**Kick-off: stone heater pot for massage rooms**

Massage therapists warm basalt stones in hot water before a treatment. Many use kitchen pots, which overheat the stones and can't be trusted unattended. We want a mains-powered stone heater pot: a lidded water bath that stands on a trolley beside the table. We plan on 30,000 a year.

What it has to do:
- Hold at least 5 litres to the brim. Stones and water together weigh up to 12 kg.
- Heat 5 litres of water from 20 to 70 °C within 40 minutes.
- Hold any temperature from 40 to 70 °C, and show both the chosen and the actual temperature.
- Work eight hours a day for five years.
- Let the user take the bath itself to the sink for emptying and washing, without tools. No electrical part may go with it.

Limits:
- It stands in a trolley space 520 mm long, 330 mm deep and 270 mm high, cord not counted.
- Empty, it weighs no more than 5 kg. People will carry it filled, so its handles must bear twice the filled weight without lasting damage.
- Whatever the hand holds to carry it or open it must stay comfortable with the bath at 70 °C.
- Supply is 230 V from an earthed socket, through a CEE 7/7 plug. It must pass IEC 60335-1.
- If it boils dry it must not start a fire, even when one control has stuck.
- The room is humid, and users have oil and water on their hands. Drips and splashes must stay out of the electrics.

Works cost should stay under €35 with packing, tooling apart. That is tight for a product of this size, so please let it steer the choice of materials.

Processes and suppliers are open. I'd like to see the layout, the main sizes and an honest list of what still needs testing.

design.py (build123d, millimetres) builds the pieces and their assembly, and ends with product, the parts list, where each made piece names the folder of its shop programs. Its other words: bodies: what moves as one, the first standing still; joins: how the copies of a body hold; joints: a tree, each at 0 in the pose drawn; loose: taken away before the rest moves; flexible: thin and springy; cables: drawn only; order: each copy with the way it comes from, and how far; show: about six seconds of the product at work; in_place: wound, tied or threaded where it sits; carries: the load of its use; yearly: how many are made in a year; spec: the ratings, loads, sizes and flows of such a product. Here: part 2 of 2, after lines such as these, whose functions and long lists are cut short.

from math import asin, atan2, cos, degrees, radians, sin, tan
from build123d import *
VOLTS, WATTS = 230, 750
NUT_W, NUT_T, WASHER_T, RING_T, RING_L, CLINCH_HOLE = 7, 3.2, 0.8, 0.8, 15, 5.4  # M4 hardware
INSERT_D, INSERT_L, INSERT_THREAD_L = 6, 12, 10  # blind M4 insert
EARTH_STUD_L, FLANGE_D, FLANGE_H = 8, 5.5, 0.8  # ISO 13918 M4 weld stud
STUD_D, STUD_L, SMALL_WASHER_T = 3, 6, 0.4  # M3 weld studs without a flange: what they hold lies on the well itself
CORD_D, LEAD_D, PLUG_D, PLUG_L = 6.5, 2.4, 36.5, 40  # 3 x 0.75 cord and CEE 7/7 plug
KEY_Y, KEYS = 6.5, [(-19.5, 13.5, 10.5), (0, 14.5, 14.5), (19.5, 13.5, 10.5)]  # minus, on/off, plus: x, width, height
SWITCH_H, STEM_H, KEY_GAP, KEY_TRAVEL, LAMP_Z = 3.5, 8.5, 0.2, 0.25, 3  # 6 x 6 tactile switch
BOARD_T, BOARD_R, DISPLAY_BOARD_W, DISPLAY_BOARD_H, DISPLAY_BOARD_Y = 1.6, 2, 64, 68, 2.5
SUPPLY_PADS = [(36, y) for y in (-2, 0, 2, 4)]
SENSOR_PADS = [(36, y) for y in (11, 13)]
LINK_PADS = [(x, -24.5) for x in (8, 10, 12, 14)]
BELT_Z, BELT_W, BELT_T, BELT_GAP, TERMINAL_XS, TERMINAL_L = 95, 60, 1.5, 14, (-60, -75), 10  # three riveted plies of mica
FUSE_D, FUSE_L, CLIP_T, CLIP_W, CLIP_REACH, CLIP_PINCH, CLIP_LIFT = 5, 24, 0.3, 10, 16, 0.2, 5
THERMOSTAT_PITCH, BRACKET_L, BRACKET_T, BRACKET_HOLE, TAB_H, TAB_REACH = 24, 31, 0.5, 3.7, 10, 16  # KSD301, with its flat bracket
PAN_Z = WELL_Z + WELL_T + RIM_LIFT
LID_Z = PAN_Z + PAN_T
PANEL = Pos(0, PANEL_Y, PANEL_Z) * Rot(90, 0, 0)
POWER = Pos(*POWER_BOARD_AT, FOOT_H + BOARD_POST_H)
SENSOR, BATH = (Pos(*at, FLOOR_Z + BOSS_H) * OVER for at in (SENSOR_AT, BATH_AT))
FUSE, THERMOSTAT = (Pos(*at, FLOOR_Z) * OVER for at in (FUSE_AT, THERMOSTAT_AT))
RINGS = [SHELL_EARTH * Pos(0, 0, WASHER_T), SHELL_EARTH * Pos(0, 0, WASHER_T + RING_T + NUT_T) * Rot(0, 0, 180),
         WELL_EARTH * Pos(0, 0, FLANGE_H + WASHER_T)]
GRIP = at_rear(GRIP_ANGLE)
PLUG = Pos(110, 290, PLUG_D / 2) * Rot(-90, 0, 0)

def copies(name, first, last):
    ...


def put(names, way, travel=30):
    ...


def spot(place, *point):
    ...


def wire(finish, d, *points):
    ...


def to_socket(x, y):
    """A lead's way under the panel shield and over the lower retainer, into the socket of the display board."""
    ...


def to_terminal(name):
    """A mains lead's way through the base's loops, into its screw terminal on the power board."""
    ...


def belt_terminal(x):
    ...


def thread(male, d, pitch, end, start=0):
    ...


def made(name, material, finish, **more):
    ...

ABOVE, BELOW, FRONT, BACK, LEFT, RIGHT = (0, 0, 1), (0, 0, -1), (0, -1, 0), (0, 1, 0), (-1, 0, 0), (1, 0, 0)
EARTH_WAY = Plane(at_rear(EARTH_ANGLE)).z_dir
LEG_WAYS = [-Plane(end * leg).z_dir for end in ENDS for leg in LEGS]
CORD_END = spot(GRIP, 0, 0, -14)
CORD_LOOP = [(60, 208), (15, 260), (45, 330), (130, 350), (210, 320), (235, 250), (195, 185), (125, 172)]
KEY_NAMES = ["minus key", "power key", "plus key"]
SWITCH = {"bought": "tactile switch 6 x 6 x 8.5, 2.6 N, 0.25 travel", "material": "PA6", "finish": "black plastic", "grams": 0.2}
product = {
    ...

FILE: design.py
    "yearly": 30000,
    "pieces": {
        **made("Shell", "stainless steel 430", "brushed stainless steel"),
        **made("Base", "PBT-GF30 V0", "black plastic"),
        **made("Well", "steel DC01", "black enamel"),
        **made("Pan", "steel DC01", "black enamel"),
        **made("Pan grip", "silicone rubber", "dark grey rubber"),
        **made("Lid", "steel DC01", "black enamel"),

        **made("Knob", "bakelite", "black plastic"),
        **made("Handle", "bakelite", "black plastic"),
        **made("Foot", "bakelite", "black plastic"),
        **made("Backing plate", "galvanised steel DX51D", "zinc steel"),
        **made("Well support", "steel DC01", "black enamel"),
        **made("Band clamp", "stainless steel 430", "stainless steel", flexible=True),
        **made("Clamp spring", "stainless steel 304", "stainless steel"),
        **made("Clip", "stainless spring steel 301", "stainless steel", flexible=True),
        **made("Bezel", "PC V0", "white plastic"),
        **made("Overlay", "PC", "#2b2b2b plastic"),
        **made("Keypad", "rubber NBR", "dark grey rubber"),
        **made("Lens", "PC", "clear"),
        **made("Bezel retainer", "stainless spring steel 301", "stainless steel"),
        **made("Cord plate", "galvanised steel DX51D", "zinc steel"),
        **made("Display board", "FR4", "black plastic"),  # black solder mask
        **made("Power board", "FR4", "green"),
        "Heater belt": {"bought": "mica band heater 230 V 750 W, 840 x 60 x 1.5, cut bowed, cold ends of 45", "material": "mica", "finish": "#b9b4a6 paint",
                        "grams": 160, "flexible": True},
        "Insulation": {"bought": "needled glass wool strip 100 x 20, without binder, for 550 C", "material": "glass wool", "finish": "white paint", "grams": 100},
        "Sensor lagging": {"bought": "self-adhesive melamine foam pad 40 x 10", "material": "melamine foam", "finish": "light grey paint", "grams": 0.3},
        "Panel shield": {"bought": "flexible mica sheet 100 x 100 x 0.5, bright foil on the hot side", "material": "mica", "finish": "#b9b4a6 paint", "grams": 10},
        "Board shield": {"bought": "mica sheet 62 x 78 x 0.5, punched", "material": "mica", "finish": "#b9b4a6 paint", "grams": 5},
        "Binding twine": {"bought": "glass-fibre twine 1 mm", "material": "glass-fibre twine", "finish": "white paint", "grams": 1, "flexible": True},
        "Thermistor": {"bought": "NTC thermistor probe 10k B3950 in a ring lug, insulated for 4 kV", "finish": "tin", "grams": 1},
        "Thermal fuse": {"bought": "thermal fuse 172 C 250 V 10 A, in an insulating sleeve", "finish": "white paint", "grams": 2},
        "Limit thermostat": {"bought": "bimetal disc thermostat KSD301 135 C 250 V 10 A, normally closed", "finish": "black plastic", "grams": 6},
        "Bath thermostat": {"bought": "bimetal disc thermostat KSD301 80 C +-3 250 V 10 A, normally closed, manual reset", "finish": "black plastic", "grams": 6},
        "LED display": {"bought": "two-digit red LED display 10 mm, common anode, DA04-11", "finish": "#55524e plastic", "grams": 2},
        "Indicator LED": {"bought": "red LED 3 mm 2 V 3 mA, on a spacer", "finish": "#c0281e plastic", "grams": 0.2},
        "Key switch": SWITCH,
        "Key stem": SWITCH,
        "Cord grip": {"bought": "snap-in strain relief bush 5P-4, for 6.5 cord", "material": "PA6", "finish": "black plastic", "grams": 2},
        "Mains plug": {"bought": "CEE 7/7 earthed mains plug 250 V 16 A on 3 x 0.75 silicone cord", "material": "PVC", "finish": "black plastic", "grams": 45},
        "Earth terminal": {"bought": "crimp ring terminal, 4.3 hole", "material": "copper", "finish": "tin", "grams": 1},
        "Knob insert": {"bought": "blind knurled brass bush M4 x 12, to mould in", "material": "brass", "finish": "brass", "grams": 2,
                        "threads": [thread(False, 4, 0.7, INSERT_THREAD_L)]},
        # Clinch nuts and studs are stainless: they go through the enamel furnace bare
        "Clinch nut": {"bought": "CLINCH M4", "material": "stainless steel 304", "finish": "stainless steel"},
        "Weld stud": {"bought": "flangeless weld stud M3x6", "material": "stainless steel 304", "finish": "stainless steel", "grams": 0.3,
                      "threads": [thread(True, STUD_D, 0.5, STUD_L)]},
        "Belt stop": {"bought": "weld pin 3x4", "material": "stainless steel 304", "finish": "stainless steel", "grams": 0.2},
        "Earth stud": {"bought": "weld stud M4x8", "material": "stainless steel 304", "finish": "stainless steel", "grams": 1,
                       "threads": [thread(True, 4, 0.7, EARTH_STUD_L, FLANGE_H)]},
        **{name: {"bought": f"ISO7045 M4x{length}", "finish": "stainless steel"} for name, length in (
            ("Handle screw, thread lock", 10), ("Knob screw, thread lock", 10), ("Earth screw", 12), ("Base screw, thread lock", 12), ("Clamp screw", 40))},
        "Washer": {"bought": "ISO7089 M4", "finish": "stainless steel"},
        "Toothed washer": {"bought": "toothed lock washer DIN 6797 J4.3", "material": "spring steel", "finish": "zinc steel", "grams": 0.2},
        "Small toothed washer": {"bought": "toothed lock washer DIN 6797 J3.2", "material": "spring steel", "finish": "zinc steel", "grams": 0.05},
        "Nut": {"bought": "ISO4032 M4"},
        "Small nut": {"bought": "ISO4032 M3"},
        "Foot screw": {"bought": "TAPPING 4.2x16"},
        "Small screw": {"bought": "TAPPING 2.9x8"},
    },
    "bodies": {
        "frame": ["Shell-1"], "pan": ["Pan-1", *copies("Pan grip", 1, 2)], "lid": ["Lid-1", "Knob-1", "Knob insert-1", "Washer-5", "Knob screw, thread lock-1"],
        **{name: [stem] for name, stem in zip(KEY_NAMES, copies("Key stem", 1, 3))},
    },

    "joins": [
        # Supports are spot welded and studs are stud welded, before the enamel
        *[[name, "Well-1", "weld"] for name in [*copies("Well support", 1, 4), *copies("Weld stud", 1, 6), *copies("Belt stop", 1, 4), "Earth stud-1"]],
        *[[f"Clinch nut-{n}", f"Well support-{n}", "press"] for n in range(1, 5)],
        ["Knob insert-1", "Knob-1", "overmould"],
        ["Band clamp-1", "Heater belt-1", "clamp"], ["Heater belt-1", "Well-1", "clamp"],
        ["Clip-1", "Thermal fuse-1", "clamp"], ["Sensor lagging-1", "Well-1", "glue"],
        *[[name, "Pan-1", "glue"] for name in copies("Pan grip", 1, 2)],
        *[[twine, name, "tie"] for twine in copies("Binding twine", 1, 2) for name in ("Insulation-1", "Panel shield-1")],
        ["Insulation-1", "Band clamp-1", "tie"],  # it is the twine that binds the wool onto the clamp
        *[[name, "Display board-1", "solder"] for name in [*copies("LED display", 1, 2), *copies("Key switch", 1, 3), "Indicator LED-1"]],
        *[[name, "Overlay-1", "glue"] for name in ("Bezel-1", "Keypad-1", "Lens-1")],  # by its adhesive back
        ["Cord grip-1", "Shell-1", "snap"], ["Cord grip-1", "Cord plate-1", "snap"],  # one snap through both sheets
    ],
    "joints": [
        {"name": "pan", "type": "slide", "on": "frame", "moves": "pan", "at": [0, 0, PAN_Z], "axis": ABOVE, "range": [0, 130], "loose": True},
        {"name": "lid", "type": "slide", "on": "pan", "moves": "lid", "at": [0, 0, LID_Z], "axis": ABOVE, "range": [0, 120], "loose": True},
        # A finger first flexes the keypad's dome through KEY_GAP; only the stem's travel is a joint
        *[{"name": name, "type": "slide", "on": "frame", "moves": name, "at": spot(PANEL, x, KEY_Y, SWITCH_H), "axis": BACK, "range": [0, KEY_TRAVEL]}
          for name, (x, _, _) in zip(KEY_NAMES, KEYS)],
    ],

    "cables": [
        # Crimps at the thermal fuse, sleeved push-ons at the thermostats and plugs at the boards aren't drawn
        wire("black rubber", CORD_D, spot(PLUG, 0, 0, -PLUG_L), (106, 228, 15), *[(x, y, CORD_D / 2 + 1) for x, y in CORD_LOOP], (66, 172, 28),
             *[spot(GRIP, 0, 0, z) for z in (20, 4, -6)], CORD_END),
        # All four mains leads reach the base at its back, so it stands on that edge for wiring and closes without loose loops
        wire("brown silicone", LEAD_D, CORD_END, (32, 108, 42), (10, 112, 31), (-20, 114, 27), (-41, 109, 24), *to_terminal("live")),
        wire("blue silicone", LEAD_D, CORD_END, (32, 111, 42), (10, 115, 31), (-20, 117, 27), (-43, 111, 24), *to_terminal("neutral")),
        # From the relay through thermal fuse, bath thermostat, limit thermostat and belt, and back to neutral
        wire("white glass fibre", LEAD_D, spot(FUSE, FUSE_L / 2, 0, FUSE_D / 2), (56, 86, 46), (56, 104, 33), (20, 119, 25), (-20, 120, 25), (-47, 114, 24),
             *to_terminal("heater")),
        wire("white glass fibre", LEAD_D, spot(FUSE, -FUSE_L / 2, 0, FUSE_D / 2), (10, 78, 46), (6, 62, 42), (-10, 54, 41), spot(BATH, 0, -TAB_REACH, TAB_H)),
        wire("white glass fibre", LEAD_D, spot(BATH, 0, TAB_REACH, TAB_H), (-20, -3, 41), (-32, -3, 38), (-40, 12, 38), (-36, 44, 39), (-20, 58, 40),
             spot(THERMOSTAT, 0, TAB_REACH, TAB_H)),
        wire("white glass fibre", LEAD_D, spot(THERMOSTAT, 0, -TAB_REACH, TAB_H), (-14, 112, 42), (-32, 112, 43), (-56, 98, 46), belt_terminal(TERMINAL_XS[0])),
        wire("white glass fibre", LEAD_D, belt_terminal(TERMINAL_XS[1]), (-78, 90, 44), (-92, 94, 34), (-84, 104, 27), (-64, 110, 24), *to_terminal("return")),
        # Earth: cord to shell, with more slack than live and neutral have; shell to well
        wire("#7fb52a silicone", LEAD_D, CORD_END, (31, 114, 49), (22, 127, 50), (14, 130, 76), (4, 130, 76), (-4, 130, 54), (-14, 130, 50), spot(RINGS[0], RING_L, 0, 1.5)),
        wire("#7fb52a silicone", LEAD_D, spot(RINGS[1], RING_L, 0, 1.5), (-65, 116, 46), (-58, 107, 35), (-44, 98, 36), (-40, 87, 45), spot(RINGS[2], RING_L, 0, 1.5)),
        # Thermistor leads and the panel's four-way cable, all insulated for mains, plug into the power board with the base half shut
        *[wire("white silicone", 1.2, spot(SENSOR, RING_L, side, 1.5), (42, 12 - side, 51), (58 - side, 6 - side, 42), (68 - side, -16, 36),
               spot(POWER, u + 7, v, 14), spot(POWER, u, v, BOARD_T + 5)) for side, (u, v) in zip((-1, 1), SENSOR_PADS)],
        *[wire("grey plastic", 1.2, spot(POWER, u, v, BOARD_T + 5), spot(POWER, u + 6, v, 13), (62 + v, -70, 32), (44 + v, -102 - v, 26), (x, -113 - v, 32), *to_socket(x, y))
          for (u, v), (x, y) in zip(SUPPLY_PADS, LINK_PADS)],
    ],
    "order": [
        {"put": ["Well-1"]},
        *[step for n in range(1, 5) for step in (
            {"group": f"support {n}", "steps": [{"put": [f"Well support-{n}"]}, put(f"Clinch nut-{n}", ABOVE, 40)]}, put(f"@support {n}", BELOW))],
        put([*copies("Weld stud", 1, 6), "Earth stud-1"], BELOW),
        put(copies("Belt stop", 1, 2), BACK), put(copies("Belt stop", 3, 4), FRONT),
        {"put": ["Heater belt-1"], "in_place": "wound"}, {"put": ["Band clamp-1"], "in_place": "wound"},  # both are wrapped round, above the stops
        put(copies("Clamp spring", 1, 2), RIGHT), put(copies("Clamp screw", 1, 2), RIGHT, 50),
        put(copies("Nut", 4, 5), LEFT), put(copies("Nut", 6, 7), LEFT),  # the second pair locks the first
        put(["Thermistor-1", "Thermal fuse-1", "Limit thermostat-1", "Bath thermostat-1"], BELOW), put("Clip-1", BELOW),
        put(copies("Small toothed washer", 1, 6), BELOW), put(copies("Small nut", 1, 6), BELOW), put("Sensor lagging-1", BELOW),
        put("Insulation-1", BELOW, 150), put("Panel shield-1", FRONT),  # the wool is wrapped round
        {"put": copies("Binding twine", 1, 2), "in_place": "wound"},
        {"group": "panel", "steps": [
            {"put": ["Display board-1"]},
            put([*copies("LED display", 1, 2), *copies("Key switch", 1, 3), *copies("Key stem", 1, 3), "Indicator LED-1"], FRONT),
            # The four-way cable is plugged in before the bezel covers its socket
            put("Bezel-1", FRONT), put(copies("Small screw", 1, 4), BACK), put(["Keypad-1", "Lens-1"], FRONT), put("Overlay-1", FRONT)]},
        *[{"group": f"handle {n}", "steps": [{"put": [f"Handle-{n}"]}, put(copies("Nut", 2 * n + 6, 2 * n + 7), BELOW)]} for n in (1, 2)],
        {"group": "housing", "steps": [
            {"put": ["Shell-1"]},
            put("@handle 1", LEFT), put("Backing plate-1", RIGHT), put("@handle 2", RIGHT), put("Backing plate-2", LEFT),
            *[put(f"Handle screw, thread lock-{n}", way) for n, way in enumerate(LEG_WAYS, 1)],
            put("@panel", FRONT), put(copies("Bezel retainer", 1, 2), BACK), put(copies("Small screw", 5, 8), BACK),
            put("Cord plate-1", -Plane(GRIP).z_dir), put(["Cord grip-1", "Mains plug-1"], Plane(GRIP).z_dir), put("Earth screw-1", EARTH_WAY),
            *[put(name, -EARTH_WAY) for name in ("Toothed washer-1", "Earth terminal-1", "Nut-1", "Earth terminal-2", "Toothed washer-2", "Nut-2")]]},
        put("@housing", BELOW, 160),
        *[put(name, BELOW) for name in ("Toothed washer-3", "Earth terminal-3", "Toothed washer-4", "Nut-3")],
        {"group": "base", "steps": [
            {"put": ["Base-1"]}, put(copies("Foot", 1, 4), BELOW), put(copies("Foot screw", 1, 4), BELOW),
            put("Power board-1", ABOVE), put(copies("Small screw", 9, 12), ABOVE),
            put("Board shield-1", ABOVE), put(copies("Small screw", 13, 16), ABOVE)]},
        put("@base", BELOW, 50), put(copies("Washer", 1, 4), BELOW), put(copies("Base screw, thread lock", 1, 4), BELOW),
        {"group": "pan", "steps": [{"put": ["Pan-1"]}, put("Pan grip-1", FRONT), put("Pan grip-2", BACK)]},
        put("@pan", ABOVE, 130),
        {"group": "knob", "steps": [{"put": ["Knob insert-1"]}, put("Knob-1", ABOVE)]},  # it is moulded round its insert
        {"group": "lid", "steps": [{"put": ["Lid-1"]}, put("@knob", ABOVE), put("Washer-5", BELOW, 60), put("Knob screw, thread lock-1", BELOW, 60)]},
        put("@lid", ABOVE),
    ],
    "show": [
        {"move": {"lid": 100}, "seconds": 1.2}, {"move": {"lid": 0}, "seconds": 1.2},
        {"move": {"power key": KEY_TRAVEL}, "seconds": 0.2}, {"move": {"power key": 0}, "seconds": 0.2}, {"light": True, "seconds": 1},
        {"move": {"plus key": KEY_TRAVEL}, "seconds": 0.2}, {"move": {"plus key": 0}, "seconds": 0.2},
        {"move": {"lid": 70, "pan": 70}, "seconds": 1.2}, {"move": {"lid": 0, "pan": 0}, "seconds": 1.2},
    ],
    "carries": [{"on": ["Pan-1"], "newtons": 120}],  # full of basalt and water
    "spec": {
        # With its 320 g of enamel, which isn't drawn, the heater weighs about 4500 g
        "size": [470, None, 250], "grams": 4200, "volts": VOLTS, "watts": WATTS, "hot": {"Heater belt-1": 350}, "ambient": 60,
        "loads": [{"on": name, "newtons": 177, "way": ABOVE} for name in copies("Handle", 1, 2)],
        "work": [{"drive": name, "by": "finger", "out": name, "travel": KEY_TRAVEL, "newtons": 2.6} for name in KEY_NAMES],
    },
}
